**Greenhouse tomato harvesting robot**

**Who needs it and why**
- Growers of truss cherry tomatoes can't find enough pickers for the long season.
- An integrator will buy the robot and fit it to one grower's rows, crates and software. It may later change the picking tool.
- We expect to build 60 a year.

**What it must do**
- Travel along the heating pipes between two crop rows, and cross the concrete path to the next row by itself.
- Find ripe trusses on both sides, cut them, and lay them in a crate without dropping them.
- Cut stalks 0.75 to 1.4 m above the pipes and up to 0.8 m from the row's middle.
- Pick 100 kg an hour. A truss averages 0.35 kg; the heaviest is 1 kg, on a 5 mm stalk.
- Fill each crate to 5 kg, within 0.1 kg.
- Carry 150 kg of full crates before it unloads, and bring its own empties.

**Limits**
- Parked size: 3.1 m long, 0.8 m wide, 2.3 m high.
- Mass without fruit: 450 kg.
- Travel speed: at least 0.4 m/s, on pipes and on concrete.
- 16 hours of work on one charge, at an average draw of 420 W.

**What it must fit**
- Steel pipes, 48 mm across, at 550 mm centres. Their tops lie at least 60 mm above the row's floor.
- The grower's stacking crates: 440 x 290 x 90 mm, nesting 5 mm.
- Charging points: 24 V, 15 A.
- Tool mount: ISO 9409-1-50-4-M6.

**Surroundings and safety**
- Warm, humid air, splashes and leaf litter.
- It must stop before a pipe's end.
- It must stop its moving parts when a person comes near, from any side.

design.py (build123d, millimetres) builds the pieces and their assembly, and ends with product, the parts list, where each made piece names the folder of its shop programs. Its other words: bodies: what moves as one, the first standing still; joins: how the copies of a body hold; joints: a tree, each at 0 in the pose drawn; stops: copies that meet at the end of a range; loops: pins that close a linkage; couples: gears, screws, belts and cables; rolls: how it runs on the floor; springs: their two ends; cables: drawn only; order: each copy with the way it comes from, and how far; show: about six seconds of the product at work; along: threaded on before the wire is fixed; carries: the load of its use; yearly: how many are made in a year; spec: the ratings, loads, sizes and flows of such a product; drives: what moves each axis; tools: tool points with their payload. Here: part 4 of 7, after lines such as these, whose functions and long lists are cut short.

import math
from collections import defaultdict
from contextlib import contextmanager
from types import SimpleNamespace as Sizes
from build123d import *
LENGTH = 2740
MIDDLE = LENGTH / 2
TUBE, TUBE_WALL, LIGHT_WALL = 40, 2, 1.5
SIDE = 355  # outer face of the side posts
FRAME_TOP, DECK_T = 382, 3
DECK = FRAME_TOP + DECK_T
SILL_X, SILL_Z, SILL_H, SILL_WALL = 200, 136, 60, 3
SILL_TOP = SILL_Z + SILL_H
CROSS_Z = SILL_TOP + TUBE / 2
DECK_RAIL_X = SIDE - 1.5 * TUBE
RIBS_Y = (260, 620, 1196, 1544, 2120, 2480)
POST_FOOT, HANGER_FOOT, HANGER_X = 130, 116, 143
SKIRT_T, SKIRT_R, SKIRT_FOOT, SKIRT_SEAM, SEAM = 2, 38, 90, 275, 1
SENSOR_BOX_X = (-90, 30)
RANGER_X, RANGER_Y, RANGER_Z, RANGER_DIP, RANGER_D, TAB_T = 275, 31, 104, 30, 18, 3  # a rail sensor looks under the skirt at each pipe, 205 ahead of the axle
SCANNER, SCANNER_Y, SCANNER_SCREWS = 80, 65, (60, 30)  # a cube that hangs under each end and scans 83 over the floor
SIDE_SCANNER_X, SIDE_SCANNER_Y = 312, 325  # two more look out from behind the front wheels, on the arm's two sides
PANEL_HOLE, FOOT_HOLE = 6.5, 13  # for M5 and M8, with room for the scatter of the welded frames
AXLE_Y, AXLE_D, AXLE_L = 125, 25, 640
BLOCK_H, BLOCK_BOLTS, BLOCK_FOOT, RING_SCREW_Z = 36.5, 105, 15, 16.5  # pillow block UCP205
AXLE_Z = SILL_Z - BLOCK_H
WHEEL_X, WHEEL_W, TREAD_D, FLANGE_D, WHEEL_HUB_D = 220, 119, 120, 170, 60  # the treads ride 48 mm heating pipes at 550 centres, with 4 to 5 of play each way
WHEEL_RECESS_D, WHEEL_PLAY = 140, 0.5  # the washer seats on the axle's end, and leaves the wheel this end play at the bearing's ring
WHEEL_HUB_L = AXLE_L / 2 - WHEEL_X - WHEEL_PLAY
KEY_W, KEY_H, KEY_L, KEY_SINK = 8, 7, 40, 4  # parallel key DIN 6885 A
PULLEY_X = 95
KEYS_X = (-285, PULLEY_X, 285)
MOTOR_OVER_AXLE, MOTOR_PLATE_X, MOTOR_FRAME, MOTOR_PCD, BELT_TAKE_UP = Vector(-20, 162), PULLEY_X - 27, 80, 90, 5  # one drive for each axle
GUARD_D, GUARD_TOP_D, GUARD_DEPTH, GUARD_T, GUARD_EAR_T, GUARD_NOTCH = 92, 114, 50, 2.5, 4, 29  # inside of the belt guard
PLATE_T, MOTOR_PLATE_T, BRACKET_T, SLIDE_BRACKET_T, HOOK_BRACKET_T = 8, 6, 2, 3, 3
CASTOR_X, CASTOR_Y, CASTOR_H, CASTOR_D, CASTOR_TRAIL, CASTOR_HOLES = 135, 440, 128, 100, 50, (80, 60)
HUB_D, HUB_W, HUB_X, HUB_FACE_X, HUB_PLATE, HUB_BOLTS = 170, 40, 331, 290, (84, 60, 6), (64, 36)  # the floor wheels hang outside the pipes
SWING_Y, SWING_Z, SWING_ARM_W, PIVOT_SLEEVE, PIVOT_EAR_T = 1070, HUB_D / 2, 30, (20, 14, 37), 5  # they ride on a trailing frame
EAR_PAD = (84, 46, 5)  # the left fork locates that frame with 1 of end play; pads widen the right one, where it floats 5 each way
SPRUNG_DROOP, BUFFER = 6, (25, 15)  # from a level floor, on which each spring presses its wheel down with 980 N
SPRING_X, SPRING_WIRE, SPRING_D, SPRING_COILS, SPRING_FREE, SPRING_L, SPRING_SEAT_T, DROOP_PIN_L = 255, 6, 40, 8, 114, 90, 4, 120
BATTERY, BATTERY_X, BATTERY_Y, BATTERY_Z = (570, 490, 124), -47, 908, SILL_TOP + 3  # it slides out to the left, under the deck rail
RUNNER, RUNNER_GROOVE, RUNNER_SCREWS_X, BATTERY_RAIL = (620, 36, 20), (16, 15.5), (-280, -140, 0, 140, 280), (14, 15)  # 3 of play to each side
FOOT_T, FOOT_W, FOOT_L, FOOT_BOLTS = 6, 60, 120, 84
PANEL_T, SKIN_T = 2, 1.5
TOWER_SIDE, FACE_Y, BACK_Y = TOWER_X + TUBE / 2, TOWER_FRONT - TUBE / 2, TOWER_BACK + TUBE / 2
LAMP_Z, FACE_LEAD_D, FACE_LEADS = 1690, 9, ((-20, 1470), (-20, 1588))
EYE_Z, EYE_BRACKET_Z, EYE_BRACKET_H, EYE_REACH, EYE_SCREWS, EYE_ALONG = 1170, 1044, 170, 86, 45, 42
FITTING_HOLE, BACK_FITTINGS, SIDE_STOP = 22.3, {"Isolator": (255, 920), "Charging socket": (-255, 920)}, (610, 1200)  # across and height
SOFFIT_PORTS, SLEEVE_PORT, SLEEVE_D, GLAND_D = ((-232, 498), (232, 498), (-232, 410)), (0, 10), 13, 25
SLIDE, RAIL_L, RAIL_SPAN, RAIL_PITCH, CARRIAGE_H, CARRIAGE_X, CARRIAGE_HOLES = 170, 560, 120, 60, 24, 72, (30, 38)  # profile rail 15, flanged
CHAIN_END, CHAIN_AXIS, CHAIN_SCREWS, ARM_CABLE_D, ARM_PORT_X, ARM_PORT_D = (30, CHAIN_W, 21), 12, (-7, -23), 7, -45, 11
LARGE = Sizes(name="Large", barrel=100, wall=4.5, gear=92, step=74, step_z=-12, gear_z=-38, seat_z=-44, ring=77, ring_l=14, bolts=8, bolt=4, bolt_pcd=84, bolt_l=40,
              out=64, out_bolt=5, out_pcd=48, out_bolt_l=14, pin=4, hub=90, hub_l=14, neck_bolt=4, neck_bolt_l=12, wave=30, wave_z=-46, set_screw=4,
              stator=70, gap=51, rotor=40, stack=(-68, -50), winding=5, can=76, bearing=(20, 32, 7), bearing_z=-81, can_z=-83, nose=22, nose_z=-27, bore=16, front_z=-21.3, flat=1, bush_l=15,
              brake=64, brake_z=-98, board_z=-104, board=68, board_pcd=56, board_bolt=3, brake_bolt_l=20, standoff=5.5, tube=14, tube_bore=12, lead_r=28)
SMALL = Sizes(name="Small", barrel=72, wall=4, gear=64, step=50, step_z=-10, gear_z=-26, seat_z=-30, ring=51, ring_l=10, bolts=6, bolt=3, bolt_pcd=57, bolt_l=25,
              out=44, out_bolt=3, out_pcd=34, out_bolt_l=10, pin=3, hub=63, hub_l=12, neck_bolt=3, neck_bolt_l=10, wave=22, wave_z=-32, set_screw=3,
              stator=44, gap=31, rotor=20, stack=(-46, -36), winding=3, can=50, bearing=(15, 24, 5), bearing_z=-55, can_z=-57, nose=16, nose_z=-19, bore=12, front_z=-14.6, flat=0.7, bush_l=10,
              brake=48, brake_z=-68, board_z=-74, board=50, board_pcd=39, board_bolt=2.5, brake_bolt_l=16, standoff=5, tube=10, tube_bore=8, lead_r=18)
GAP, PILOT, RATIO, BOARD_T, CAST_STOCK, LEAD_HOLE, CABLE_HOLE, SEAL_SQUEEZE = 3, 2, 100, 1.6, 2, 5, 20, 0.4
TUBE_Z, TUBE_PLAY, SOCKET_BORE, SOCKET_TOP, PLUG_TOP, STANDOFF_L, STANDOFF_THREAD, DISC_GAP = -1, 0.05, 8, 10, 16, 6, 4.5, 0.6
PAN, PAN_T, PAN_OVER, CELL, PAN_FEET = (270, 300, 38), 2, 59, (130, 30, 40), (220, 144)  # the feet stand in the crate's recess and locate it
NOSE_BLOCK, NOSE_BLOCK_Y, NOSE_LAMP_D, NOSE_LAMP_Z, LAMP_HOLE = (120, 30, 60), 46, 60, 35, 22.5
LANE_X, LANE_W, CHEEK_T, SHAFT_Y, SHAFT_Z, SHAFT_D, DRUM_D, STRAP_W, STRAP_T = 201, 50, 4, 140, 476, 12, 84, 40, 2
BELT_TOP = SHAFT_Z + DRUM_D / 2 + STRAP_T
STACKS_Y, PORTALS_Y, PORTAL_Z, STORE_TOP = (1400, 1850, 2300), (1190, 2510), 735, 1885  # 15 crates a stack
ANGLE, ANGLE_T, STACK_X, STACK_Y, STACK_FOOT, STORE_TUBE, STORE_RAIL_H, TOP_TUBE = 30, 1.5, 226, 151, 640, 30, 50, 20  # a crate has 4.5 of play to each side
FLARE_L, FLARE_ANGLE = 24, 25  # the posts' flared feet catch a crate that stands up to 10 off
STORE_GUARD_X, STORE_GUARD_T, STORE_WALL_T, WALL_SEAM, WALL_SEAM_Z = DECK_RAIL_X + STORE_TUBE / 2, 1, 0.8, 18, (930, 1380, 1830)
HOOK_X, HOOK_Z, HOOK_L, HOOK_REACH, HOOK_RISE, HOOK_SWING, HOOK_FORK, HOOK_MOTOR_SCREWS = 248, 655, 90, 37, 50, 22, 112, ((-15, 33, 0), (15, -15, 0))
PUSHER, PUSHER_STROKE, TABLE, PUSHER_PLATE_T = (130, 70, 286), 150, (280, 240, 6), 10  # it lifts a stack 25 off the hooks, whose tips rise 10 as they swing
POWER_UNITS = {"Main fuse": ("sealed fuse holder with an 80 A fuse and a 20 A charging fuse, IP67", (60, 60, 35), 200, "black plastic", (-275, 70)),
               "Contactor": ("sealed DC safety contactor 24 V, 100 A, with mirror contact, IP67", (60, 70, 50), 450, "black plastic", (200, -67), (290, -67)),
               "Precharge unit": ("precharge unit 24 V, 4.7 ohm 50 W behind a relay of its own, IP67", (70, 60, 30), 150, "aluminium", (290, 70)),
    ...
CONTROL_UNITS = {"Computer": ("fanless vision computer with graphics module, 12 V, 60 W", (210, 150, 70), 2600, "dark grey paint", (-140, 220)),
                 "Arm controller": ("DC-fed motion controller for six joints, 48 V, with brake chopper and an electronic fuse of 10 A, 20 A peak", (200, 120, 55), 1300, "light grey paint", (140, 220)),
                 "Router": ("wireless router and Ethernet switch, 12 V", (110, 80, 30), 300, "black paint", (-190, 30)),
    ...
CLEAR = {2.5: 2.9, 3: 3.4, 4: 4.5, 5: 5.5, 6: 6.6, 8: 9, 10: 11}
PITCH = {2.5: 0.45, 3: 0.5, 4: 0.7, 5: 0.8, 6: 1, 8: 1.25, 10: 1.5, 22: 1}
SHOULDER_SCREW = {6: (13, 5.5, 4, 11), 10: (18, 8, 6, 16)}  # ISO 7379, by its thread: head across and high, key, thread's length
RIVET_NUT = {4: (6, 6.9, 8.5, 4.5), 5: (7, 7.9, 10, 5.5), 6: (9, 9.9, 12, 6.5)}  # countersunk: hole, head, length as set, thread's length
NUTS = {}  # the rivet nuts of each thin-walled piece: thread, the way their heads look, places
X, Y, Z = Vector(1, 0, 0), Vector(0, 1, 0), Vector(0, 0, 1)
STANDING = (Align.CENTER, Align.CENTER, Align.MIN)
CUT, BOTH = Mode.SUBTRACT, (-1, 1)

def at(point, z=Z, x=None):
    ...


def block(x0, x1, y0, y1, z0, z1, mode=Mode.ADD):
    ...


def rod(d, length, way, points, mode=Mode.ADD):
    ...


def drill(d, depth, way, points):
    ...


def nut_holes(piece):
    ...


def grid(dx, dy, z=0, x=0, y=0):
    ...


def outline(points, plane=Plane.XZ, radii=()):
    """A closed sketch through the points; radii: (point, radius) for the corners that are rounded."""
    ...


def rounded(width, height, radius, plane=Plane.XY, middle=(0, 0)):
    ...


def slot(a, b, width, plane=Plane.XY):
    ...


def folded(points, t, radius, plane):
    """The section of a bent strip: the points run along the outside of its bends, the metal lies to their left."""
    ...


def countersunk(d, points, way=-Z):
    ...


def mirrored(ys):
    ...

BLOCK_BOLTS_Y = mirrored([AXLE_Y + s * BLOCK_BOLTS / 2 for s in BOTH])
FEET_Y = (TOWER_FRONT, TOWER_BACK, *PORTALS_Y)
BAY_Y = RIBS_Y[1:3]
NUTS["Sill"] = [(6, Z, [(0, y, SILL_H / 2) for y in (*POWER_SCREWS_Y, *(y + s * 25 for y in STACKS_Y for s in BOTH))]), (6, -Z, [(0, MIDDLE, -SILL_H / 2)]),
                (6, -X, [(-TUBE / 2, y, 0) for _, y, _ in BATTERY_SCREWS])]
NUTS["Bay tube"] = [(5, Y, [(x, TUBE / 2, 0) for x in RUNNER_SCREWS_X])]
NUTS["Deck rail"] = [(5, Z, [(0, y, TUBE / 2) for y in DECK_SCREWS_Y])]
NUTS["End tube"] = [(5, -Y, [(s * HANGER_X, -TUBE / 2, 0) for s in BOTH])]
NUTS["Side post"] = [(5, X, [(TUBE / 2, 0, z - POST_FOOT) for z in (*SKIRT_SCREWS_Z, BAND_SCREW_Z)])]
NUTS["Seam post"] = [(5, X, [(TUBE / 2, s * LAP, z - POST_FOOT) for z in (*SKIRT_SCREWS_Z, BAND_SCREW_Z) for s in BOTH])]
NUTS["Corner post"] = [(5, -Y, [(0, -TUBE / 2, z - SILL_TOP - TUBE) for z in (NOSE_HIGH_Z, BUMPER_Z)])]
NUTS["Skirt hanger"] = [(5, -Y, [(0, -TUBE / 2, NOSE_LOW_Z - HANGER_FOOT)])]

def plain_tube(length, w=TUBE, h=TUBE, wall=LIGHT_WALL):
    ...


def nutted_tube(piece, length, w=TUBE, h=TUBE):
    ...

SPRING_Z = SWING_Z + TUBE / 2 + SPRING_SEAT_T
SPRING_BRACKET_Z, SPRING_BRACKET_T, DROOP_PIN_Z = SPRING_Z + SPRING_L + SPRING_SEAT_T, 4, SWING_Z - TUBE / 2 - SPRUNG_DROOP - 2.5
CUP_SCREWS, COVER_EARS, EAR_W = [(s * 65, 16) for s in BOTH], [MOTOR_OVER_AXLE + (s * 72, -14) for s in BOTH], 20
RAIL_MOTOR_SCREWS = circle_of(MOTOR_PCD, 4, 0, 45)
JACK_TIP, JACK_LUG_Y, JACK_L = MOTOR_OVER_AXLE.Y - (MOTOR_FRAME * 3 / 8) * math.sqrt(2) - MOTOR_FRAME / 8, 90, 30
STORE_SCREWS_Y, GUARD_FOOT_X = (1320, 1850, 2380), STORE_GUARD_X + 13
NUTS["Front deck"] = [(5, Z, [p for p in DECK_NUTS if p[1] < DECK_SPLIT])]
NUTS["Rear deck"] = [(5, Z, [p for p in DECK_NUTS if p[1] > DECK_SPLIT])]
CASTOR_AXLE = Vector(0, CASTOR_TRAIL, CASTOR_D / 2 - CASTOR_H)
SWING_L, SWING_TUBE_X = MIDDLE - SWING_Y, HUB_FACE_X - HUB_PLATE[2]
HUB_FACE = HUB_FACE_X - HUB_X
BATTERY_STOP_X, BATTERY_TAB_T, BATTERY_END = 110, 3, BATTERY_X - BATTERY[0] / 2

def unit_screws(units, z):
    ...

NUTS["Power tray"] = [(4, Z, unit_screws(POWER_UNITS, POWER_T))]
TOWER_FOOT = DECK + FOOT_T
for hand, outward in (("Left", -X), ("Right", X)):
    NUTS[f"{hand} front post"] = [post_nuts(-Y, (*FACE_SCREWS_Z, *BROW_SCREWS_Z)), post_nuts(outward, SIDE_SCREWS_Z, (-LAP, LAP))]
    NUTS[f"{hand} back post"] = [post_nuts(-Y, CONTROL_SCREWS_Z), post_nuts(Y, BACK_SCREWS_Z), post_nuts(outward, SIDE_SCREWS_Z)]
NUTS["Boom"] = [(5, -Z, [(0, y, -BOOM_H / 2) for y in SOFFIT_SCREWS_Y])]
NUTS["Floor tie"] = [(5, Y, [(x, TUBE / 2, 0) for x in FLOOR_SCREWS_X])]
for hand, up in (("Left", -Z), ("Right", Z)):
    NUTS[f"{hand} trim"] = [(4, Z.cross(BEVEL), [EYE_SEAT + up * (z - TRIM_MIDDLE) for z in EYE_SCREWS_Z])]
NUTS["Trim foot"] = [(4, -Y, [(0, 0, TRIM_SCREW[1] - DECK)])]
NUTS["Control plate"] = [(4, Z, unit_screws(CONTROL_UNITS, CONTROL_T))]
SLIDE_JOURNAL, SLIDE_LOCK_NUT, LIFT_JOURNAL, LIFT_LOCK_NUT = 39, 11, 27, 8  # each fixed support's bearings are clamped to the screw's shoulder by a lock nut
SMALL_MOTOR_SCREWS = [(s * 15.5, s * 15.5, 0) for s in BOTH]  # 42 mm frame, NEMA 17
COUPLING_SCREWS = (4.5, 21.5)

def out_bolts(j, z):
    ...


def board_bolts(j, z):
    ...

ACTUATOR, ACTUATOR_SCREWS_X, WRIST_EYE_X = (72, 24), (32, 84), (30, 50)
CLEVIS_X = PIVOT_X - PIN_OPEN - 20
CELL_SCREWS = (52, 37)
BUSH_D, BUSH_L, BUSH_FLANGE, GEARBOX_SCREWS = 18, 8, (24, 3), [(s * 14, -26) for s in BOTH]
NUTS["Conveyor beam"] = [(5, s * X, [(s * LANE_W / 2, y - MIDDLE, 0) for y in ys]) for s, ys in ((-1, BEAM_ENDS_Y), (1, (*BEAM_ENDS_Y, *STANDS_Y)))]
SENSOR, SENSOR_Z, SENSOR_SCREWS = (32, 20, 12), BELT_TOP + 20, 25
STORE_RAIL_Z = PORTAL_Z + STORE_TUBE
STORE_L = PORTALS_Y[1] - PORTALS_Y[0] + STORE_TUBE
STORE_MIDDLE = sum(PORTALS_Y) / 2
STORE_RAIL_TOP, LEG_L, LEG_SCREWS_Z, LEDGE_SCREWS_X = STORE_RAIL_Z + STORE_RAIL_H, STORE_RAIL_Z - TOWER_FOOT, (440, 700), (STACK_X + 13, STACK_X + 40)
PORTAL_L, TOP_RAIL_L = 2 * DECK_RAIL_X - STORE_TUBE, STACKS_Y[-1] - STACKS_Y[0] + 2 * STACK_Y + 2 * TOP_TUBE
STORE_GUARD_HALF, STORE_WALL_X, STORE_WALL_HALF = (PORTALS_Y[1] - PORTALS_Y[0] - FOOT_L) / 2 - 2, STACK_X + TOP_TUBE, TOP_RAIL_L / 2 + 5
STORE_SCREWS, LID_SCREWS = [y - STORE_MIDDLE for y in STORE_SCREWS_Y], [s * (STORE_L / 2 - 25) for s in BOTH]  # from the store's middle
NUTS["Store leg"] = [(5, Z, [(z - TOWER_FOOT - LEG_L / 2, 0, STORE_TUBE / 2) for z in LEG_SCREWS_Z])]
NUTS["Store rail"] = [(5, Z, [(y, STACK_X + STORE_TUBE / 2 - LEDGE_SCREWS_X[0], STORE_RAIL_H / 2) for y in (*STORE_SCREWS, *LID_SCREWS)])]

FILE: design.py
NUTS["Store guard"] = [(5, Z, [(LEDGE_SCREWS_X[1], y, STORE_RAIL_TOP + STORE_GUARD_T - DECK) for y in STORE_SCREWS])]
NUTS["Top rail"] = [(5, Z, [(y, 0, TOP_TUBE / 2) for y in STORE_SCREWS])]


def make_store_leg():
    return nutted_tube("Store leg", LEG_L, STORE_TUBE, STORE_TUBE)


def make_store_portal():
    return plain_tube(PORTAL_L, STORE_TUBE, STORE_TUBE)


def make_store_rail():
    return nutted_tube("Store rail", STORE_L, STORE_TUBE, STORE_RAIL_H)


# Guards, lids and walls shut the hooks, the stack lifts and the moving stacks in, from the tower's back to the crates' way out at the rear.
def make_store_guard():
    """The middle of the store is y = 0, and the deck z = 0."""
    t, x, top, half = STORE_GUARD_T, STORE_GUARD_X, STORE_RAIL_TOP - DECK, STORE_GUARD_HALF
    with BuildPart() as part:
        extrude(folded([(x, top / 2), (x, 0), (GUARD_FOOT_X + 12, 0)], t, t, Plane.XZ), half, both=True)
        extrude(folded([(x + t, top / 2), (x + t, top + t), (STACK_X + 3, top + t)], t, t, Plane.XZ), half, both=True)
        drill(PANEL_HOLE, t, Z, [(x, y, z) for y in STORE_SCREWS for x, z in ((GUARD_FOOT_X, 0), (LEDGE_SCREWS_X[0], top))])
        nut_holes("Store guard")
    return part.part


def make_leg_guard():
    """Flat; the leg stands at x = 0, the store's middle lies toward +x, and y is the height over the floor."""
    with BuildPart() as part:
        block(BACK_Y + 6 - PORTALS_Y[0], STORE_MIDDLE - STORE_GUARD_HALF - SEAM - PORTALS_Y[0], TOWER_FOOT + SEAM, STORE_RAIL_TOP - SEAM, -SKIN_T / 2, SKIN_T / 2)
        drill(PANEL_HOLE, SKIN_T, Z, [(0, z, -SKIN_T / 2) for z in LEG_SCREWS_Z])
    return part.part


CONSOLE, CONSOLE_FITTINGS = (280, 150), {"Stop button": (95, 105), "Reset button": (30, 105), "Key switch": (-30, 105), "Warning lamp": (-95, 105)}
CONSOLE_Y = PORTALS_Y[1] + STORE_TUBE / 2
CONSOLE_PORTS = [(-x, CONSOLE_Y - 36) for x, _ in CONSOLE_FITTINGS.values()]


def store_lid(y0, y1, screws_y, ports=()):
    half = STORE_GUARD_X + SKIN_T
    with BuildPart() as part:
        block(-half, half, y0, y1, 0, PANEL_T)
        drill(PANEL_HOLE, PANEL_T, Z, [(s * LEDGE_SCREWS_X[0], STORE_MIDDLE + screws_y) for s in BOTH])
        if ports:
            drill(FACE_LEAD_D, PANEL_T, Z, ports)
    return part.part


def make_front_lid():
    return store_lid(BACK_Y + SKIN_T + 2, STACKS_Y[0] - STACK_Y - 2, LID_SCREWS[0])


def make_rear_lid():
    return store_lid(STACKS_Y[-1] + STACK_Y + 2, CONSOLE_Y - SEAM, LID_SCREWS[1], CONSOLE_PORTS)


WALL_FOOT = STORE_RAIL_TOP + STORE_GUARD_T
WALL_SEAM_Y = STORE_WALL_HALF + WALL_SEAM - 7


def make_store_wall():
    """The middle of the store is y = 0. It stands on the guard's ledge, and its two returns meet those of the other wall in standing seams."""
    t, x, y, low, seam, top = STORE_WALL_T, STORE_WALL_X, STORE_WALL_HALF, WALL_FOOT + 2, WALL_SEAM_Z[0] - 50, STORE_TOP
    with BuildPart() as part:
        extrude(folded([(2, -y - t), (x + t, -y - t), (x + t, y + t), (2, y + t)], t, t, Plane.XY.offset(low)), top - low)
        extrude(folded([(x, low + 10), (x, WALL_FOOT), (LEDGE_SCREWS_X[1] + 12, WALL_FOOT)], t, t, Plane.XZ), STORE_GUARD_HALF, both=True)
        for strip in ([(10, -y), (0, -y), (0, -y - WALL_SEAM)], [(0, y + WALL_SEAM), (0, y), (10, y)]):
            extrude(folded(strip, t, t, Plane.XY.offset(seam)), top - seam)
        drill(PANEL_HOLE, t, Z, [(LEDGE_SCREWS_X[1], along, WALL_FOOT) for along in STORE_SCREWS])
        drill(PANEL_HOLE, t, X, [(0, s * WALL_SEAM_Y, z) for s in BOTH for z in WALL_SEAM_Z])
        for along in STORE_SCREWS:
            extrude(slot(*((along, top - TOP_TUBE / 2 + s * 2) for s in BOTH), PANEL_HOLE, Plane.YZ.offset(x)), t, mode=CUT)
    return part.part


def make_top_rail():
    return nutted_tube("Top rail", TOP_RAIL_L, TOP_TUBE, TOP_TUBE)


def make_top_tie():
    return plain_tube(2 * STACK_X, TOP_TUBE, TOP_TUBE)


def make_stack_post():
    t = ANGLE_T
    flare = [(t - FLARE_L * math.sin(math.radians(FLARE_ANGLE)), -4 - FLARE_L * math.cos(math.radians(FLARE_ANGLE))), (t, -4), (t, 0)]
    with BuildPart() as part:
        extrude(folded([(0, ANGLE), (0, 0), (ANGLE, 0)], t, t, Plane.XY), STORE_TOP - STACK_FOOT)
        extrude(folded(flare, t, t, Plane.YZ.offset(ANGLE)), ANGLE - 7, dir=-X)
        extrude(folded(flare, t, t, Plane.XZ.offset(-ANGLE)), ANGLE - 7, dir=-Y)
    return part.part


HOOK_WEB, HOOK_TAIL, HOOK_BORE_L = 24, 6, 30


def make_hook_bracket():
    """The hook's axis is y; x points outward. The hook's tail bears on the top of the window, and when open meets its sill."""
    t = HOOK_BRACKET_T
    half, top, low = HOOK_FORK / 2 + t, STORE_RAIL_Z - HOOK_Z, (HOOK_WEB + t) * math.tan(math.radians(HOOK_SWING))
    with BuildPart() as part:
        extrude(folded([(-21, -half), (HOOK_WEB + t, -half), (HOOK_WEB + t, half), (-21, half)], t, t, Plane.XY.offset(-28)), top + 28)
        extrude(rounded(HOOK_L + 4, HOOK_TAIL + low, 2, Plane.YZ.offset(HOOK_WEB), (0, (HOOK_TAIL - low) / 2)), t, mode=CUT)
        drill(8.2, 2 * half, Y, [(0, -half, 0)])
        drill(CLEAR[4], 2 * half, Y, [(-x, -half, z) for x, z, _ in HOOK_MOTOR_SCREWS])
    return part.part


HOOK = [(-9, -11), (10, -11), (11, 0), (HOOK_WEB + 7, 0), (HOOK_WEB + 7, HOOK_TAIL), (HOOK_WEB - 2, HOOK_TAIL), (9, HOOK_TAIL + 3), (10 - HOOK_REACH, HOOK_RISE), (-HOOK_REACH, HOOK_RISE), (-HOOK_REACH, HOOK_RISE - 6), (-11, 4)]


def make_stack_hook():
    """An extruded section along z."""
    with BuildPart() as part:
        extrude(outline(HOOK, Plane.XY), HOOK_L / 2, both=True)
        for s in BOTH:
            drill(8, HOOK_BORE_L, -s * Z, [(0, 0, s * HOOK_L / 2)])
            with Locations(at((0, 0, s * (HOOK_L / 2 - HOOK_BORE_L)), -s * Z)):  # the drill's point
                Cone(3.5, 0, 2.2, align=STANDING, mode=CUT)
        drill(5, 11, -Y, [(0, 0, s * (HOOK_L / 2 - 7)) for s in BOTH])
    return part.part


def make_hook_motor():
    """The shaft leaves toward +z; the motor stands along +y."""
    with BuildPart() as part:
        extrude(rounded(40, 58, 4, middle=(0, 10)), -32)
        rod(31, 57, Y, [(0, 39, -16)])
        drill(8.1, 28, -Z, [(0, 0, 0)])
        drill(4, 9, -Z, HOOK_MOTOR_SCREWS)
    return part.part


PUSHER_Z, PUSHER_SCREWS = SILL_TOP + PUSHER_PLATE_T, [(s * 45, 0, 0) for s in BOTH]
PUSHER_HEAD = BELT_TOP - 5 - TABLE[2] - PUSHER_Z


def make_pusher_plate():
    with BuildPart() as part:
        extrude(rounded(2 * SILL_X + 30, 80, 6), PUSHER_PLATE_T)
        drill(CLEAR[6], PUSHER_PLATE_T, Z, [*grid(2 * SILL_X, 50), *PUSHER_SCREWS])
    return part.part


def make_pusher():
    w, d, h = PUSHER
    with BuildPart() as part:
        extrude(rounded(w, d, 6), h)
        drill(16.1, h - 20, -Z, [(x, 0, h) for x in (-48, 48)])
        drill(22.1, h - 20, -Z, [(0, 0, h)])
        drill(6, 14, Z, PUSHER_SCREWS)
    return part.part


TABLE_SCREWS = [(s * 25, 0, 0) for s in BOTH]


def make_pusher_head():
    w, d, h = PUSHER
    with BuildPart() as part:
        extrude(rounded(w, d, 6, Plane.XY.offset(h)), PUSHER_HEAD - h)
        rod(16, h - 22, -Z, [(x, 0, h) for x in (-48, 48)])
        rod(22, h - 22, -Z, [(0, 0, h)])
        drill(4, 14, -Z, [Vector(p) + Z * PUSHER_HEAD for p in TABLE_SCREWS])
    return part.part


def make_stack_table():
    w, d, t = TABLE
    with BuildPart() as part:
        extrude(rounded(w, d, 20), -t)
        for x, y, _ in grid(w / 2, d / 2 + 20):
            extrude(rounded(w / 2 - 44, d / 2 - 60, 12, middle=(x, y)), -t, mode=CUT)
        drill(CLEAR[4], t, -Z, TABLE_SCREWS)
        countersunk(4, TABLE_SCREWS)
    return part.part


def make_rear_console():
    with BuildPart() as part:
        corners = [(s * CONSOLE[0] / 2, CONSOLE[1]) for s in BOTH]
        extrude(outline([(CONSOLE[0] / 2, 0), (-CONSOLE[0] / 2, 0), *corners], Plane.XY, [(c, 20) for c in corners]), PANEL_T)
        drill(FITTING_HOLE, PANEL_T, Z, list(CONSOLE_FITTINGS.values()))
    return part.part


# ================================================================ the pieces
PIECES = {}
BLACK, WHITE, BLUE_GREY = "#1d2024 paint", "#eeeeea paint", "#7f9cbd paint"
STEEL, SHEET, ALLOY, BENT_ALLOY, CAST = "mild steel S235", "steel DC01", "aluminium 6061-T6", "aluminium 5052-H32", "aluminium A356"


def made(material, finish, *names):
    for name in names:
        PIECES[name] = {"folder": name.lower().replace(" ", "_"), "material": material, "finish": finish}


def bought(what, *parts, **more):
    """parts: name, grams, finish, material and, if it has any, threads."""
    for name, grams, finish, material, *threads in parts:
        PIECES[name] = {"bought": what, "grams": grams, "finish": finish, "material": material, **({"threads": threads} if threads else {}), **more}


def threads(d, length, way, points, male=False, pitch=None):
    return [{"male": male, "d": d, "pitch": pitch or PITCH[d], "from": Vector(p), "to": Vector(p) + way * length} for p in points]


made(STEEL, BLACK, "Sill", "Sill sleeve", "Tube sleeve", "Deck rail", "Cross tube", "Bay tube", "Deck tube", "End tube", "Side post", "Seam post", "Corner post", "Skirt hanger", "Castor plate", "Rail motor plate",
     "Jack lug", "Scanner plate", "Side scanner plate", "Sensor tab", "Ear pad", "Pivot ear", "Spring bracket", "Spring cap", "Spring seat", "Swing tube", "Swing arm", "Pivot sleeve", "Hub plate",
     "Foot plate", "Left front post", "Right front post", "Left back post", "Right back post", "Tower tie", "Floor tie", "Roof tie", "Bed tie", "Boom", "Roof rod", "Scissor arm", "Inner tie", "Outer tie",
     "Store leg", "Store portal", "Store rail", "Top rail", "Top tie", "Hook bracket", "Rear console", "Head plate")
made(SHEET, BLACK, "Lift tray", "Lift motor bracket", "Wrist camera bracket", "Stack post")
made(BENT_ALLOY, WHITE, "Face panel", "Brow panel", "Side panel", "Back panel", "Store wall")
made(BENT_ALLOY, BLACK, "Nose skirt", "Nose band", "Side skirt", "Side band", "Front deck", "Rear deck", "Soffit", "Canopy band", "Tower floor", "Store guard", "Leg guard", "Front lid", "Rear lid", "Trim foot")
made(BENT_ALLOY, "aluminium", "Power tray", "Control plate", "Slide motor bracket", "Chain bracket", "Platform", "Right cheek", "Left cheek", "Right tail cheek", "Left tail cheek", "Conveyor stand", "Crate stop", "Stop plate", "Crate ramp")
made("aluminium 6063-T6", WHITE, "Right trim", "Left trim")
made("aluminium 6063-T6", "aluminium", "Conveyor beam", "Right guide", "Left guide", "Stack hook")
made(ALLOY, "aluminium", "Slide bed", "Arm plate", "Nut block", "Drive bar", "Lamp block", "Top block", "Tray block", "Pusher plate", "Stack table", "Tool flange", "Tool adapter", "Tool body", "Cheek",
     "Clamp finger", "Finger shim", *(f"{j.name} {n}" for j in (LARGE, SMALL) for n in ("motor can", "hub")))
made(ALLOY, "black anodised aluminium", "Belt drum", "Idler drum")
made("stainless steel 304", "stainless steel", "Weighing pan", "Crate fence", "Right camera bracket", "Left camera bracket", "Cross shaft", "Idler shaft", "Clevis", "Large cable tube", "Small cable tube")
made("steel C45", "bright steel", "Axle", "Large rotor shaft", "Small rotor shaft")
made("stainless steel 420", "blackened steel", "Blade")
made("spring steel", "zinc steel", "Axle spring")
made("rubber NBR", "black rubber", "Clamp pad")
made("acetal (POM)", "black plastic", "Rail wheel", "Battery runner")
made("acrylic", "#4a4f58 plastic", "Window", "Peep window")
made("ABS", "#f2f2f4 plastic", "Hood")
made(CAST, WHITE, "Arm base", "Shoulder", "Upper arm", "Forearm", "Hand housing")
made(CAST, BLUE_GREY, "Wrist housing")
made("PA12", BLUE_GREY, "Arm cover", "Hand cover")
made("PA12", WHITE, "Screen recess")
made("PA12", "black plastic", "Belt cover", "Belt cup")
made("FR4", "green", "Large drive board", "Small drive board")

bought("rubber safety edge 620 long with end caps, two-channel switch", ("Bumper", 420, "#26282c rubber", "rubber"))
bought("laser distance sensor M18 x 1 with a collar, class 1, 24 V, range 50 to 300 mm, 2 ms, two antivalent outputs, IP67", ("Rail sensor", 45, "nickel", "nickel-plated brass", *threads(RANGER_D, 20, Z, [(0, 0, 0)], True, 1)))
bought("sensor nut M18 x 1", ("Sensor nut", 6, "nickel", "nickel-plated brass", *threads(RANGER_D, 4, Z, [(0, 0, 0)], pitch=1)))
bought("junction box for two sensors, IP67", ("Sensor box", 130, "black plastic", "ABS", *threads(5, 14, Y, [(x, 0, 0) for x in SENSOR_BOX_X])))
bought("safety laser scanner 24 V, PL d, protective field 3 m, two OSSD outputs, Ethernet and two ports for guest scanners, IP65", ("Scanner", 700, "black plastic", "aluminium and PC", *threads(5, 10, Z, grid(*SCANNER_SCREWS))))
bought("four-way membrane grommet 32 for a 3 mm panel", ("Deck grommet", 6, "black rubber", "rubber"))
bought("four-way membrane grommet 32 for a 1.5 mm panel", ("Floor grommet", 5, "black rubber", "rubber"))
bought("snap-in membrane cable entry plate 88 x 71, 20 ways, IP65", ("Cable entry", 40, "black rubber", "rubber"))
bought("oval blind grommet 29 x 11 for a 2 mm panel", ("Band plug", 2, "dark grey rubber", "rubber"))
bought("blind grommet 62 for a 4 mm wall", ("Service plug", 12, "black rubber", "rubber"))
bought("self-adhesive EPDM foam ring 72 x 67 x 1.5, as squeezed", ("Cover gasket", 0.2, "black rubber", "foam"))
bought("louvred filter grille 150 x 150 with its mat, IP54", ("Vent filter", 120, "light grey plastic", "ABS"))
bought("rubber buffer 25 x 15 with a stud M6 x 18", ("Rubber buffer", 18, "black rubber", "rubber", *threads(6, 18, -Z, [(0, 0, 0)], True)))
bought("flanged plain bush 12 x 14 x 12, flange 20, plastic", ("Pivot bush", 0.94, "dark grey plastic", "filled pa6 with solid lubricant"))
bought("laminated peel shim 8.4 x 30, peeled to suit from 1", ("Bed shim", 2.5, "stainless steel", "stainless steel"))
bought("thick washer DIN 7349 M8, 21 x 4", ("Foot washer", 9, "zinc steel", "steel"))
bought("hardened thick washer DIN 6340 M6, 17 x 3", ("Lift washer", 4.6, "blackened steel", "hardened steel"))
bought("four-way membrane grommet 32 for a 2 mm panel", ("Soffit grommet", 5, "black rubber", "rubber"))
bought("rubber grommet 11 x 7.3 for a 2 mm panel", ("Brow grommet", 1, "black rubber", "rubber"))
bought("cable gland M25 x 1.5 with strain relief, for 11 to 17 mm, IP68", ("Sleeve gland", 16, "black plastic", "PA6", *threads(GLAND_D, 10, Z, [(0, 0, 0)], True, 1.5)))
bought("gland lock nut M25 x 1.5", ("Gland nut", 3, "black plastic", "PA6", *threads(GLAND_D, 6, Z, [(0, 0, 0)], pitch=1.5)))
bought("end link with tie comb and brass inserts, for an energy chain 15 x 21, R48", ("Chain end", 12, "black plastic", "PA6", *threads(4, 7.5, Z, [(x, 0, 0) for x in CHAIN_SCREWS])))
bought("self-adhesive clip for a 5 mm lead", ("Lead clip", 0.4, "black plastic", "PA6"))
bought("self-adhesive EPDM foam strip 6 x 5, 1700 long, as squeezed", ("Band seal", 8, "black rubber", "foam"))
bought("self-adhesive EPDM foam strip 6 x 12, 1800 long, as squeezed", ("Tower seal", 18, "black rubber", "foam"))
bought("right-angle push-lock battery plug 120 A for 16 mm2, touch-safe, coded for its pole, IP67", ("Battery plug", 45, "orange plastic", "PA6"))
for cap, size, grams in (("Portal plug", "30 x 30", 4), ("Rail plug", "30 x 50", 7), ("Top plug", "20 x 20", 2), ("Tube plug", "40 x 40", 7), ("Boom plug", "40 x 60", 10), ("Beam plug", "30 x 50 x 3", 6), ("Swing plug", "30 x 40", 5)):
    bought(f"ribbed end plug for hollow section {size}", (cap, grams, "black plastic", "LDPE"))
bought("rubber grommet 9 x 6 for a 2 mm panel", ("Lead grommet", 1, "black rubber", "rubber"))
bought("rubber cable sleeve 5 x 3.6 x 7", ("Lead bush", 0.1, "black rubber", "rubber"))
bought("rubber cable sleeve 10 x 7.1 x 18", ("Base bush", 1, "black rubber", "rubber"))
for size, (_, _, length, thread) in RIVET_NUT.items():
    bought(f"steel rivet nut M{size} with a small countersunk head, grip 0.5 to 3, as set", (f"Rivet nut M{size}", {4: 1.1, 5: 1.6, 6: 3.3}[size], "zinc steel", "steel", *threads(size, thread, Z, [(0, 0, -length)])))
for pin_d, pin_l in ((4, 12), (5, 50), (8, 40)):
    bought(f"hardened dowel pin {pin_d} m6 x {pin_l}, steel, ISO 8734", (f"Pin {pin_d}x{pin_l}", round(pin_d ** 2 * pin_l / 162, 1), "ground steel", "hardened steel"))
PIECES.update({"Block washer": {"bought": "ISO7089 M10"}, "Droop washer": {"bought": "ISO7089 M12"}, "Bed washer": {"bought": "ISO7089 M8"}, "Pan foot": {"bought": "FOOT 10x3"},
               "Wave washer": {"bought": "DIN137 M5"}, "Display insert": {"bought": "INSERT M4x6"}})
bought("large washer ISO7093 M5, 15 x 1", ("Hood washer", 1, "zinc steel", "steel"))
bought("cast plummer block with a sealed insert bearing for a 25 mm shaft, 14 kN", ("Pillow block", 715, "green paint", "cast iron"),
       ("Pillow ring", 86, "bright steel", "bearing steel", *threads(5, 4.3, -X, [(-AXLE_D / 2, 0, RING_SCREW_Z)])))
bought("parallel key DIN 6885 A 8 x 7 x 40", ("Key", 17, "bright steel", "steel C45"))
bought("large washer 8.4 x 32 x 3", ("Wheel washer", 17, "zinc steel", "steel"))
bought("timing pulley HTD 8M, 32 teeth, without flanges, bore 25 with keyway", ("Axle pulley", 470, "aluminium", "aluminium", *threads(6, 24, -X, [(-AXLE_D / 2, 0, 0)])))
bought("timing pulley HTD 8M, 22 teeth, bore 16 with keyway", ("Motor pulley", 240, "aluminium", "aluminium", *threads(6, 16, -X, [(-8, 0, 0)])))
bought("timing belt HTD 8M, 544 long, 30 wide, endless", ("Rail belt", 90, "black rubber", "rubber"))
bought("servo gear motor 24 V 400 W, planetary 25 to 1, 25 N m, with brake and encoder, IP65", ("Rail motor", 5200, "black paint", "aluminium and steel", *threads(6, 18, -Z, RAIL_MOTOR_SCREWS)),
       ("Rail motor shaft", 120, "bright steel", "steel"))
bought("plate castor with a 100 mm polyurethane wheel, 128 high, 150 kg", ("Castor top", 300, "zinc steel", "steel"), ("Castor fork", 380, "zinc steel", "steel"),
       ("Castor wheel", 260, "dark grey plastic", "polyurethane"))
bought("geared hub servo motor 24 V 250 W, 35 N m, 170 x 40 tyre, with flange, brake and encoder", ("Hub stator", 2300, "grey steel", "steel", *threads(8, 18, Z, grid(*HUB_BOLTS, HUB_FACE))),
       ("Hub wheel", 1700, "black rubber", "polyurethane on aluminium"))
bought("lithium iron phosphate battery 25.6 V 366 Ah in a slide-in case, with protection board and thermistor",
       ("Battery", 65000, "dark grey paint", "steel case", *threads(6, 20, Z, [(BATTERY_STOP_X, BATTERY_Y, BATTERY_Z)])))
for unit, (rating, _, mass, look, *_) in {**POWER_UNITS, **CONTROL_UNITS}.items():
    bought(rating, (unit, mass, look, "cased electronics"))
bought("10 inch touch display, 12 V", ("Display", 900, "#07090d plastic", "glass and aluminium"))
bought("fan 120 x 25, 12 V 2 W", ("Fan", 130, "black plastic", "PBT"))
BARREL_THREAD = threads(22, 12, -Z, [(0, 0, 0)], True)
bought("one-piece emergency stop button, 22 mm neck, two break contacts", ("Stop button", 70, "red plastic", "PA6", *BARREL_THREAD))
bought("low emergency stop button, 22 mm neck, two break contacts, IP65", ("Side stop button", 60, "red plastic", "PA6", *BARREL_THREAD))
bought("lit push button, 22 mm, blue", ("Reset button", 30, "blue plastic", "PA6", *BARREL_THREAD))
bought("spring-return key switch, 22 mm, two channels", ("Key switch", 70, "black plastic", "PA6", *BARREL_THREAD))
bought("battery isolator switch 24 V 100 A, 22 mm neck", ("Isolator", 140, "red plastic", "PA6", *BARREL_THREAD))
bought("charging socket 24 V 15 A with cap and pilot contact, 22 mm", ("Charging socket", 50, "black plastic", "PA6", *BARREL_THREAD))
bought("signal lamp LED 24 V 2 W, green, 22 mm", ("Status lamp", 25, "#9be35a plastic", "PC", *BARREL_THREAD))
bought("warning lamp LED with buzzer 24 V 3 W, 22 mm", ("Warning lamp", 40, "orange plastic", "PC", *BARREL_THREAD))
bought("panel nut M22 x 1", ("Panel nut", 6, "zinc steel", "steel", *threads(22, 4, Z, [(0, 0, 0)])))
bought("work lamp LED 24 V 3 W, 60 mm", ("Lamp bezel", 90, "black plastic", "aluminium", *threads(22, NOSE_BLOCK[1] + 7, -Z, [(0, 0, 0)], True)), ("Lamp lens", 12, "white plastic", "PC"))
bought("depth camera 1280 x 720, 90 mm, USB", ("Row camera", 75, "black paint", "aluminium", *threads(3, 6, Z, [(s * EYE_SCREWS / 2, 0, 0) for s in BOTH])))
bought("short-range depth camera 1280 x 720, 42 mm, USB", ("Wrist camera", 60, "black paint", "aluminium", *threads(3, 6, Z, [(s * 9, 0, 0) for s in BOTH])))
bought("profile rail and carriage 15, flanged, 560 long, 11.4 kN", ("Guide rail", 810, "ground steel", "bearing steel"),
       ("Carriage", 170, "ground steel", "bearing steel", *threads(5, 9, -Z, grid(*CARRIAGE_HOLES, CARRIAGE_H))))
bought("ball screw and nut 16 x 5, thread 387 long", ("Slide screw", 630, "bright steel", "bearing steel", *threads(12, 14, Z, [(0, 0, -SLIDE_JOURNAL)], True, 1)), ("Slide nut", 190, "grey steel", "bearing steel"))
bought("fixed ball screw support BK12 with its bearings and spacers", ("Fixed support", 340, "blackened steel", "steel"), ("Fixed support ring", 20, "bright steel", "bearing steel"))
bought("self-locking bearing lock nut M12 x 1", ("Slide lock nut", 17, "blackened steel", "steel", *threads(12, SLIDE_LOCK_NUT, Z, [(0, 0, 0)], pitch=1)))
bought("self-locking bearing lock nut M8 x 1", ("Lift lock nut", 7, "blackened steel", "steel", *threads(8, LIFT_LOCK_NUT, Z, [(0, 0, 0)], pitch=1)))
bought("floating ball screw support BF12 with its bearing", ("Free support", 290, "blackened steel", "steel"), ("Free support ring", 12, "bright steel", "bearing steel"))
bought("servo motor 24 V 100 W, 0.32 N m, 42 mm, with brake and absolute encoder", ("Slide motor", 650, "black paint", "aluminium and steel", *threads(3, 9, -Z, SMALL_MOTOR_SCREWS)), ("Slide motor shaft", 25, "bright steel", "steel"))
bought("closed-loop stepper motor 24 V, 0.7 N m, 42 mm, with brake and absolute encoder", ("Lift motor", 750, "black paint", "aluminium and steel", *threads(3, 9, -Z, SMALL_MOTOR_SCREWS)), ("Lift motor shaft", 25, "bright steel", "steel"))
for unit, bore in (("Slide coupling", 10), ("Lift coupling", 6)):
    bought(f"bellows coupling 8 to {bore} with set screws", (unit, 20, "aluminium", "aluminium", *threads(4, 5, -X, [(10, 0, z) for z in COUPLING_SCREWS])))
bought("ball screw and nut 12 x 4, thread 271 long", ("Lift screw", 260, "bright steel", "bearing steel", *threads(8, 12, Z, [(0, 0, -LIFT_JOURNAL)], True, 1)), ("Lift nut", 137, "grey steel", "bearing steel"))
bought("ball screw support for an 8 mm journal, centre height 22, with its bearings", ("Lift support", 130, "blackened steel", "steel"), ("Lift support ring", 6, "bright steel", "bearing steel"))
bought("single-point load cell 20 kg", ("Load cell", 260, "aluminium", "aluminium", *threads(6, 14, Z, [(-x, 0, 0) for x in CELL_SCREWS]), *threads(4, 14, -Z, [(x, 0, CELL[2]) for x in CELL_SCREWS])))
bought("stacking crate 440 x 290 x 90", ("Crate", 620, "#1238d8 plastic", "PP"))
bought("sintered bronze bush 12 / 18 s7 x 8 with a 24 x 3 flange", ("Shaft bush", 11, "bronze", "sintered bronze"))
bought("self-aligning flange bearing KFL001 for a 12 mm shaft", ("Flange bearing", 45, "zinc steel", "zinc"),
       ("Flange bearing ring", 18, "bright steel", "bearing steel", *threads(4, 3, Y, [(0, SHAFT_D / 2, 14.5)])))
bought("photoelectric sensor 24 V, background suppression, range 100 mm", ("Crate sensor", 20, "dark blue plastic", "PBT", *threads(3, 9, Z, [(s * SENSOR_SCREWS / 2, 0, 0) for s in BOTH])))
bought("endless conveyor belt, PVC on fabric, 40 wide", ("Conveyor belt", 480, "black rubber", "rubber"))
bought("worm gear motor 24 V 45 rpm, 5 N m, hollow shaft 12 with a set screw", ("Conveyor motor", 1100, "black paint", "aluminium and steel", *threads(4, 10, Z, [(28 - z, y, 0) for y, z in GEARBOX_SCREWS])),
       ("Conveyor motor hub", 60, "bright steel", "steel", *threads(5, 5, -X, [(-SHAFT_D / 2, 0, 45)])))
bought("self-locking worm gear motor 24 V 10 rpm, 3.5 N m at 0.6 A, with a long 8 mm shaft, position sensor and plug", ("Hook motor", 340, "zinc steel", "zinc and steel", *threads(4, 9, -Z, HOOK_MOTOR_SCREWS)),
       ("Hook motor shaft", 25, "bright steel", "steel"))
bought("guided electric linear actuator 24 V, 1500 N, stroke 150, self-locking, with end switches and position feedback", ("Pusher", 3200, "aluminium", "aluminium and steel", *threads(6, 14, Z, PUSHER_SCREWS)),
       ("Pusher head", 1300, "bright steel", "steel", *threads(4, 14, -Z, [Vector(p) + Z * PUSHER_HEAD for p in TABLE_SCREWS])))
bought("micro linear servo actuator 48 V, 600 N, stroke 10, self-locking, with its own current-limited CAN drive", ("Tool actuator", 130, "black plastic", "aluminium and steel", *threads(3, 6, Z, [(x, 0, -ACTUATOR[1] / 2) for x in ACTUATOR_SCREWS_X])),
       ("Push rod", 10, "bright steel", "steel", *threads(4, 6, X, [(CLEVIS_X, 0, 0)], True)))
bought("cable tie 5 wide", ("Cable tie", 2, "black plastic", "PA6"), flexible=True)
bought("cable tie 5 wide, 360 long", ("Arm strap", 3, "black plastic", "PA6"), flexible=True)
for what, piece, grams in (("keyed socket, 48 V 20 A and CAN, press-in", "Joint socket", 3), ("keyed plug, 48 V 20 A and CAN", "Joint plug", 2), ("keyed socket M8, 4 poles, press-in, with a 3 A fuse", "Tool socket", 3),
                           ("keyed plug M8, 4 poles", "Tool plug", 4), ("keyed in-line plug and socket, 48 V 20 A and CAN", "Forearm plug", 8), ("keyed in-line plug and socket, 48 V 20 A and CAN, IP67", "Arm plug", 20)):
    bought(what, (piece, grams, "black plastic", "PA6"))
for j, gear, torque, motor, brake, mass in ((LARGE, "high-torque unit 25", 87, "70 x 18, bore 40, 1.25 N m", 1.2, (760, 380, 200, 270, 112, 210, 35, 6, 12)), (SMALL, "unit 14", 7.8, "44 x 10, bore 20, 0.16 N m", 0.3, (240, 125, 60, 80, 28, 95, 15, 2.5, 4.5))):
    bought(f"strain wave reducer, slim hollow {gear} with crossed roller and input bearings, {RATIO} to 1, {torque} N m", (f"{j.name} reducer", mass[0], "grey steel", "alloy steel"),
           (f"{j.name} reducer output", mass[1], "bright steel", "bearing steel", *threads(j.out_bolt, 2 * j.out_bolt + 1, -Z, out_bolts(j, PILOT))),
           (f"{j.name} wave generator", mass[2], "bright steel", "alloy steel", *threads(j.set_screw, (j.wave - j.nose) / 2, X, [(j.nose / 2, 0, (j.wave_z + j.gear_z) / 2)])),
           *((f"{j.name} input {race} ring", grams, "ground steel", "bearing steel") for race, grams in zip(("inner", "outer"), mass[7:])))
    bought(f"frameless torque motor {motor}, 48 V", (f"{j.name} stator", mass[3], "copper", "laminated steel and copper"), (f"{j.name} rotor", mass[4], "nickel", "steel with neodymium magnets"))
    bought(f"spring-applied brake {brake} N m, 48 V, hollow, D bore {j.bearing[0]}", (f"{j.name} brake", mass[5], "blackened steel", "steel", *threads(j.board_bolt, STANDOFF_L + 2, Z, board_bolts(j, j.brake_z))),
           (f"{j.name} brake disc", mass[6], "grey steel", "steel"))
    bought(f"reflective optical encoder disc with index, on an aluminium hub, bore {j.bearing[0]}", (f"{j.name} rotor encoder", round(j.bearing[0] / 5.5, 1), "aluminium", "aluminium"))
    bought(f"two-pole diametral encoder ring, absolute, N38SH, bore {j.tube}", (f"{j.name} output encoder", round(0.63 * j.tube, 1), "nickel", "sintered neodymium"))
    bought(f"joint gap seal {j.gear} x {j.barrel}, NBR with a PTFE face", (f"{j.name} gap seal", 7, "black rubber", "rubber"))
    bought(f"wrapped composite bush {j.tube} x {j.bore} x {j.bush_l}", (f"{j.name} tube bush", round(j.tube * j.bush_l / 38, 1), "grey steel", "steel with ptfe"))
    bought(f"male-female hexagon standoff M{j.board_bolt} x 6 + 6, {j.standoff} across flats, brass",
           (f"{j.name} standoff", round(j.board_bolt * 0.47, 1), "brass", "brass", *threads(j.board_bolt, STANDOFF_L - 1.5 * PITCH[j.board_bolt], Z, [(0, 0, -STANDOFF_L)], True),
            *threads(j.board_bolt, STANDOFF_THREAD, -Z, [(0, 0, STANDOFF_L)])))
    for race in ("inner", "outer"):
        PIECES[f"{j.name} bearing {race}"] = {"bought": "BEARING " + {20: "6804", 15: "6802"}[j.bearing[0]]}

# ================================================================ where each copy goes, in the order of assembly
PLACES, BODIES = defaultdict(list), defaultdict(list, frame=[])
JOINS, JOINTS, COUPLES, DRIVES, STOPS, LOOPS, SPRINGS, WHEELS = [], [], [], [], [], [], [], []
STEPS = [[]]
HOME, REAR = Location(), Pos(0, LENGTH, 0) * Rot(0, 0, 180)
ENDS = (HOME, REAR)
STANDARD = {"Cap screw": "ISO4762", "Button screw": "ISO7380", "Sunk screw": "ISO10642", "Set screw": "ISO4026"}


def spot(frame, *point):
    return (frame * Pos(*point)).position


def toward(frame, way):
    return spot(frame, way) - frame.position


def turned(side):
    return Rot(0, 0, 90 - 90 * side)


def copy(piece, place=HOME, body="frame"):
    PLACES[piece].append(place)
    BODIES[body].append(name := f"{piece}-{len(PLACES[piece])}")
    return name


def step(names, way=Z, travel=100, **how):
    STEPS[-1].append({"put": list(names), **(how if "in_place" in how or "path" in how else {"from": way, "travel": travel, **how})})
    return names


def put(piece, place=HOME, body="frame", way=Z, travel=100, on=(), by="weld", **how):
    name = step([copy(piece, place, body)], way, travel, **how)[0]
    join(name, on, by)
    return name


def join(name, others, how):
    JOINS.extend([name, other, how] for other in ([others] if isinstance(others, str) else others))

@contextmanager
def group(name, way=Z, travel=200, **how):
    STEPS.append([])
    yield
    steps = STEPS.pop()
    STEPS[-1].append({"group": name, "steps": steps})
    step([f"@{name}"], way, travel, **how)


# Every screw and set screw in a tapped hole takes medium thread locker, which isn't listed among the joins
def screws(kind, d, length, way, seats, frame=HOME, body="frame", clear=10, aside=(), pushed=None):
    """way: where the heads look; aside: the moves that bring them over their holes; pushed: the copies that are moved out of their way."""
    name = f"{kind} M{d}x{length}"
    if kind in STANDARD:
        PIECES[name] = {"bought": f"{STANDARD[kind]} M{d}x{length}"}
    else:
        bought(f"ISO 7379 socket shoulder screw, shoulder {d + 2} x {length}, thread M{d}",
               (name, round(d * d * (length + 18) / 100), "blackened steel", "alloy steel", *threads(d, SHOULDER_SCREW[d][3], -Z, [(0, 0, -length)], True)))
    how = {"path": [toward(frame, way) * (length + clear), *(toward(frame, move) for move in aside)]} if aside else {}
    return step([copy(name, frame * at(p, way), body) for p in seats], toward(frame, way), length + clear, **how, **({"aside": pushed} if pushed else {}))


def grub(d, length, way, r, z, frame, body):
    """A set screw whose tip bears on a shaft of radius r along the frame's z."""
    screws("Set screw", d, length, way, [way * (r + length) + Z * z], frame, body, 30)


def nuts(d, way, seats, frame=HOME, body="frame", **how):
    PIECES[f"Lock nut M{d}"] = {"bought": f"ISO10511 M{d}"}
    step([copy(f"Lock nut M{d}", frame * at(p, way), body) for p in seats], toward(frame, way), 20, **how)


def washers(piece, way, seats, frame=HOME, body="frame", travel=20):
    return step([copy(piece, frame * at(p, way), body) for p in seats], toward(frame, way), travel)


def rivet_nuts(*hosts):
    """Sets the rivet nuts of these copies, in one step for each way that they look."""
    sets = defaultdict(list)
    for host in hosts:
        piece, number = host.rsplit("-", 1)
        place = PLACES[piece][int(number) - 1]
        for d, out, points in NUTS[piece]:
            for point in points:
                join(nut := copy(f"Rivet nut M{d}", place * at(point, out)), host, "crimp")
                sets[tuple(round(v, 5) for v in toward(place, out))].append(nut)
    for way, names in sets.items():
        step(names, Vector(way), 16)


def plug(piece, tube, mouth, body="frame"):
    put(piece, mouth, body, way=toward(mouth, X), travel=20, on=tube, by="press")


def sleeves(piece, tube, points):
    for name in step([copy(piece, Pos(p)) for p in points]):
        join(name, tube, "weld")


def dowel(d, length, place, way, body, on):
    PIECES[f"Dowel {d}x{length}"] = {"bought": f"ISO2338 {d}x{length}"}
    put(f"Dowel {d}x{length}", place, body, way, length + 10, on, "press")


def fitting(piece, place, panel=PANEL_T):
    name = put(piece, place, way=toward(place, Z), travel=60)
    put("Panel nut", place * at((0, 0, -panel), -Z), way=toward(place, -Z), travel=50)
    return name


def joint(name, on, point, axis, limits=None, kind="hinge", **more):
    """The body that it moves has the joint's name."""
    JOINTS.append({"name": name, "type": kind, "on": on, "moves": name, "at": Vector(point), "axis": axis, **({"range": limits} if limits else {}), **more})


def drive(name, by, rated, peak, speed, brake=True):
    DRIVES.append({"joint": name, "by": by, "rated": rated, "peak": peak, "speed": speed, "brake": brake})


def stop(name, value, *between):
    STOPS.append({"joint": name, "at": value, "between": between})


def cased_units(units, plate, t, **how):
    step([copy(name, plate * Pos(*place, t)) for name, unit in units.items() for place in unit[4:]], toward(plate, Z), 150)
    screws("Cap screw", 4, 12, Z, unit_screws(units, t + 3), plate, **how)


# ---------------------------------------------------------------- chassis frame, MIG welded
sills = step([copy("Sill", Pos(s * SILL_X, 0, SILL_Z + SILL_H / 2)) for s in BOTH])
for s, sill in zip(BOTH, sills):
    sleeves("Sill sleeve", sill, [(s * SILL_X, y, SILL_Z) for y in BLOCK_BOLTS_Y])
frames_y = (TUBE / 2, *RIBS_Y, LENGTH - TUBE / 2)
hangers, ribs = [], [put("Bay tube" if y in BAY_Y else "Cross tube", Pos(0, y, CROSS_Z) * turned(-1 if y == BAY_Y[1] else 1), on=sills) for y in RIBS_Y]
end_tubes = [put("End tube", end * Pos(0, TUBE / 2, CROSS_Z), on=sills) for end in ENDS]
posts = {s: [] for s in BOTH}
for end, tube, flip in zip(ENDS, end_tubes, (1, -1)):
    for s in BOTH:
        posts[s * flip].append(put("Corner post", end * Pos(s * DECK_RAIL_X, TUBE / 2, SILL_TOP + TUBE), on=tube))
        hangers.append(put("Skirt hanger", end * Pos(s * HANGER_X, TUBE / 2, HANGER_FOOT), way=-Z, on=tube))
for y, rib in zip(RIBS_Y, ribs):
    for s in BOTH:
        posts[s].append(put("Seam post" if y in (RIBS_Y[0], RIBS_Y[-1]) else "Side post", Pos(s * (SIDE - TUBE / 2), y, POST_FOOT) * turned(s), way=s * X, on=rib))
deck_rails = [put("Deck rail", Pos(s * DECK_RAIL_X, 0, FRAME_TOP - TUBE / 2), on=posts[s]) for s in BOTH]
for s, rail in zip(BOTH, deck_rails):
    sleeves("Tube sleeve", rail, [(s * DECK_RAIL_X, y + k * FOOT_BOLTS / 2, FRAME_TOP - TUBE) for y in FEET_Y for k in BOTH])
for y in frames_y:
    put("Deck tube", Pos(0, y, FRAME_TOP - TUBE / 2), on=deck_rails)
RAIL_DRIVES = [end * at((MOTOR_PLATE_X, AXLE_Y, AXLE_Z), -X, -Y) for end in ENDS]
RANGERS = {s: at((s * RANGER_X, RANGER_Y, RANGER_Z), Y.rotate(Axis.X, RANGER_DIP), -X) for s in BOTH}
SIDE_SCANNERS = [Pos(s * SIDE_SCANNER_X, SIDE_SCANNER_Y, SILL_Z - TAB_T) * turned(s) for s in BOTH]
FORK_PADS = {-1: 0, 1: EAR_PAD[2]}
for k, (end, place, flip) in enumerate(zip(ENDS, RAIL_DRIVES, (1, -1))):
    put("Castor plate", end * Pos(0, CASTOR_Y, CASTOR_H), way=-Z, on=sills)
    motor_plate = put("Rail motor plate", place, way=toward(place, Z), travel=30, on=(ribs[-k], end_tubes[k]))
    put("Jack lug", place * at((MOTOR_OVER_AXLE.X, JACK_LUG_Y, MOTOR_PLATE_T + 20), Y, -X), way=toward(place, Z), travel=30, on=motor_plate)
    put("Scanner plate", end * Pos(0, 0, SILL_Z), way=-Z, on=hangers[2 * k:2 * k + 2])
    for s, sill in zip(BOTH, sills[::flip]):
        put("Sensor tab", end * RANGERS[s] * (at(Z * TAB_T, -Z, -X) if s > 0 else HOME), way=-Z, on=sill)
for s, sill, scanner in zip(BOTH, sills, SIDE_SCANNERS):
    put("Side scanner plate", scanner, way=-Z, on=sill)
    for k in BOTH:
        flank = Vector(s * SILL_X + k * TUBE / 2, SWING_Y)
        seat = put("Ear pad", at(flank + Z * (SILL_Z + EAR_PAD[1] / 2), k * X, Y), way=-Z, on=sill) if FORK_PADS[s] else sill
        put("Pivot ear", at(flank + (k * FORK_PADS[s], 0, SWING_Z), k * X, k * Y), way=-Z, travel=130, on=seat)
    place = Pos(s * SPRING_X, MIDDLE, SPRING_BRACKET_Z) * turned(s)
    put("Spring cap", place * Rot(180, 0, 0), way=-Z, on=put("Spring bracket", place, way=s * X, on=sill))
rivet_nuts(*sills, *ribs[1:3], *end_tubes, *hangers, *posts[-1], *posts[1], *deck_rails)
for tube, place in zip(end_tubes, PLACES["End tube"]):
    for s in BOTH:
        plug("Tube plug", tube, place * turned(s) * Pos(SIDE - TUBE))

# ---------------------------------------------------------------- running gear
for seat in (*(end * Pos(0, SCANNER_Y, SILL_Z - TAB_T) for end in ENDS), *SIDE_SCANNERS):
    put("Scanner", place := seat * Rot(180, 0, 0), way=-Z)
    screws("Cap screw", 5, 10, -Z, grid(*SCANNER_SCREWS, -TAB_T), place)
for end in ENDS:
    for s in BOTH:
        put("Rail sensor", place := end * RANGERS[s], way=toward(place, -Z), travel=40)
        put("Sensor nut", place * Pos(0, 0, TAB_T), path=[toward(place, Z * 22), toward(end, X * (150 * s))])
# Both axles are driven and braked, so that the whole weight grips the pipes wherever the crates stand.
RAIL_MOTORS = [place * Pos(MOTOR_OVER_AXLE + Z * MOTOR_PLATE_T) * at((0, 0, 0), -Z, Y - X) for place in RAIL_DRIVES]
for end, guard, motor_at, (name, rotor_name) in zip(ENDS, RAIL_DRIVES, RAIL_MOTORS, (("front axle", "front rail motor"), ("rear axle", "rear rail motor"))):
    out = toward(end, X)
    with group(name, -Z):
        put("Axle", end * Pos(0, AXLE_Y, AXLE_Z), name)
        put("Key", end * Pos(PULLEY_X, AXLE_Y, AXLE_Z + AXLE_D / 2 - KEY_SINK), name)
        axle_pulley = put("Axle pulley", place := end * at((PULLEY_X, AXLE_Y, AXLE_Z), X, Z), name, out, 280)
        grub(6, 12, -X, AXLE_D / 2, 0, place, name)
        for s in BOTH:
            place = end * at((s * SILL_X, AXLE_Y, AXLE_Z), s * X, Z)
            step([copy("Pillow block", place), copy("Pillow ring", place, name)], out * s, 170)
            grub(5, 5, -X, AXLE_D / 2, RING_SCREW_Z, place, name)
            put("Key", end * Pos(s * KEYS_X[-1], AXLE_Y, AXLE_Z + AXLE_D / 2 - KEY_SINK), name)
            place = end * at((s * WHEEL_X, AXLE_Y, AXLE_Z), s * X, Z)
            put("Rail wheel", place, name, out * s, 130)
            put("Wheel washer", axle_end := place * Pos(0, 0, WHEEL_HUB_L + WHEEL_PLAY), name, out * s)
            screws("Cap screw", 8, 20, Z, [(0, 0, 3)], axle_end, name)
    seats = [(s * SILL_X, y, SILL_Z - BLOCK_FOOT) for s in BOTH for y in BLOCK_BOLTS_Y[:2]]
    washers("Block washer", -Z, seats, end, travel=60)
    screws("Cap screw", 10, 90, -Z, [Vector(p) - Z * 2 for p in seats], end)
    nuts(10, Z, [(x, y, SILL_TOP) for x, y, _ in seats], end)
    rail_motor = step([copy("Rail motor", motor_at), copy("Rail motor shaft", motor_at, rotor_name)], -out, 60)
    motor_pulley = put("Motor pulley", place := motor_at * Pos(0, 0, PULLEY_X - MOTOR_PLATE_X + MOTOR_PLATE_T), rotor_name, out, 50)
    grub(6, 12, -X, 8, 0, place, rotor_name)
    belt = put("Rail belt", guard * at((0, 0, MOTOR_PLATE_X - PULLEY_X), Z, MOTOR_OVER_AXLE), in_place="wound")  # an endless belt, hung on the axle before that goes in
    screws("Set screw", 6, JACK_L, -Y, [(MOTOR_OVER_AXLE.X, JACK_TIP - JACK_L, MOTOR_PLATE_T + 20)], guard)  # lifts the motor to tension the belt
    nuts(6, -Y, [(MOTOR_OVER_AXLE.X, JACK_LUG_Y, MOTOR_PLATE_T + 20)], guard)
    screws("Cap screw", 6, 16, Z, [p + Z * MOTOR_PLATE_T for p in RAIL_MOTOR_SCREWS], motor_at, clear=30)
    put("Belt cover", guard, path=[out * 52, Z * 300])
    put("Belt cup", guard, way=-Z)
    for ears, way in ((COVER_EARS, Y * 250), (CUP_SCREWS, Y * -100)):
        screws("Button screw", 5, 10, -Z, [Vector(p) - Z * GUARD_EAR_T for p in ears], guard, aside=[way])
    joint(name, "frame", guard.position, X)
    joint(rotor_name, "frame", motor_at.position, X)
    COUPLES.append({"follows": rotor_name, "drive": name, "between": [motor_pulley, axle_pulley], "belt": belt})
    drive(name, rail_motor, 33, 95, 480)  # 0.5 m/s

for k, (x, y) in enumerate(((s * CASTOR_X, y) for y in mirrored([CASTOR_Y]) for s in BOTH), 1):
    place, swivel, wheel = Pos(x, y, CASTOR_H), f"castor swivel {k}", f"castor wheel {k}"
    parts = step([copy("Castor top", place), copy("Castor fork", place, swivel), copy("Castor wheel", place * at(CASTOR_AXLE, X), wheel)], -Z)
    screws("Cap screw", 8, 12, -Z, grid(*CASTOR_HOLES, -3), place)
    joint(swivel, "frame", place.position, Z)
    joint(wheel, swivel, spot(place, CASTOR_AXLE), X)
    WHEELS.append([wheel, parts[2]])
buffers = step([copy("Rubber buffer", at((s * SILL_X, MIDDLE, SILL_Z), -Z)) for s in BOTH], -Z, 30)
for s in BOTH:
    foot = Vector(s * SPRING_X, MIDDLE, SPRING_Z)
    SPRINGS.append({"copy": put("Axle spring", Pos(foot), way=-Z), "from": ["frame", foot + Z * SPRING_L], "to": ["suspension", foot]})
with group("floor axle", -Z):
    swing_tube = put("Swing tube", Pos(0, MIDDLE, SWING_Z), "suspension")
    for s, name in zip(BOTH, ("left floor wheel", "right floor wheel")):
        pivot, place = Pos(s * SILL_X, SWING_Y, SWING_Z), at((s * HUB_X, MIDDLE, SWING_Z), s * X, Y)
        swing_arm = put("Swing arm", pivot, "suspension", -Y, on=swing_tube)
        pivot_sleeve = put("Pivot sleeve", pivot * at((-PIVOT_SLEEVE[2] / 2, 0, 0), X), "suspension", s * X, on=swing_arm)
        put("Spring seat", Pos(s * SPRING_X, MIDDLE, SWING_Z + TUBE / 2), "suspension", on=swing_tube)
        put("Hub plate", place * Pos(0, 0, HUB_FACE - HUB_PLATE[2]), "suspension", s * X, on=swing_tube)
        plug("Swing plug", swing_arm, pivot * Pos(0, -25, 0) * Rot(0, 0, -90), "suspension")
        for k in BOTH:
            put("Pivot bush", pivot * at((k * PIVOT_SLEEVE[2] / 2, 0, 0), k * X), "suspension", k * X, 20, pivot_sleeve, "press")
        hub_motor = step([copy("Hub stator", place, "suspension"), copy("Hub wheel", place, name)], s * X)
        screws("Cap screw", 8, 20, -Z, grid(*HUB_BOLTS, HUB_FACE - HUB_PLATE[2]), place, "suspension")
        joint(name, "suspension", place.position, X)
        drive(name, hub_motor, 35, 80, 340)
        WHEELS.append([name, hub_motor[1]])
for s in BOTH:
    fork = TUBE + 2 * (FORK_PADS[s] + PIVOT_EAR_T)
    head = Vector(s * (SILL_X + fork / 2), SWING_Y, SWING_Z)
    screws("Shoulder screw", 10, fork, s * X, [head], clear=20)
    nuts(10, -s * X, [head - X * (s * fork)])
droop_pins = [(s * SPRING_X, MIDDLE, DROOP_PIN_Z) for s in BOTH]
droop_washers = step([copy("Droop washer", Pos(p)) for p in droop_pins], -Z, 20)
screws("Shoulder screw", 10, DROOP_PIN_L, -Z, droop_pins, clear=20)
SWING = [math.degrees(math.atan(way / (SWING_L + 12))) for way in (-SPRUNG_DROOP, SILL_Z - BUFFER[1] - SWING_Z - TUBE / 2)]  # it droops when the rails carry the robot, or into a dip
joint("suspension", "frame", (0, SWING_Y, SWING_Z), X, SWING)
stop("suspension", SWING[0], swing_tube, droop_washers[0])
stop("suspension", SWING[1], swing_tube, buffers[0])

# ---------------------------------------------------------------- supply, stack lifts and deck
for y, way in zip(BAY_Y, (Y, -Y)):
    place = at(Vector(0, y, CROSS_Z) + way * (TUBE / 2), way, X)
    put("Battery runner", place, way=way)
    screws("Sunk screw", 5, 16, Z, [(x, 0, RUNNER[2] - RUNNER_GROOVE[1]) for x in RUNNER_SCREWS_X], place)
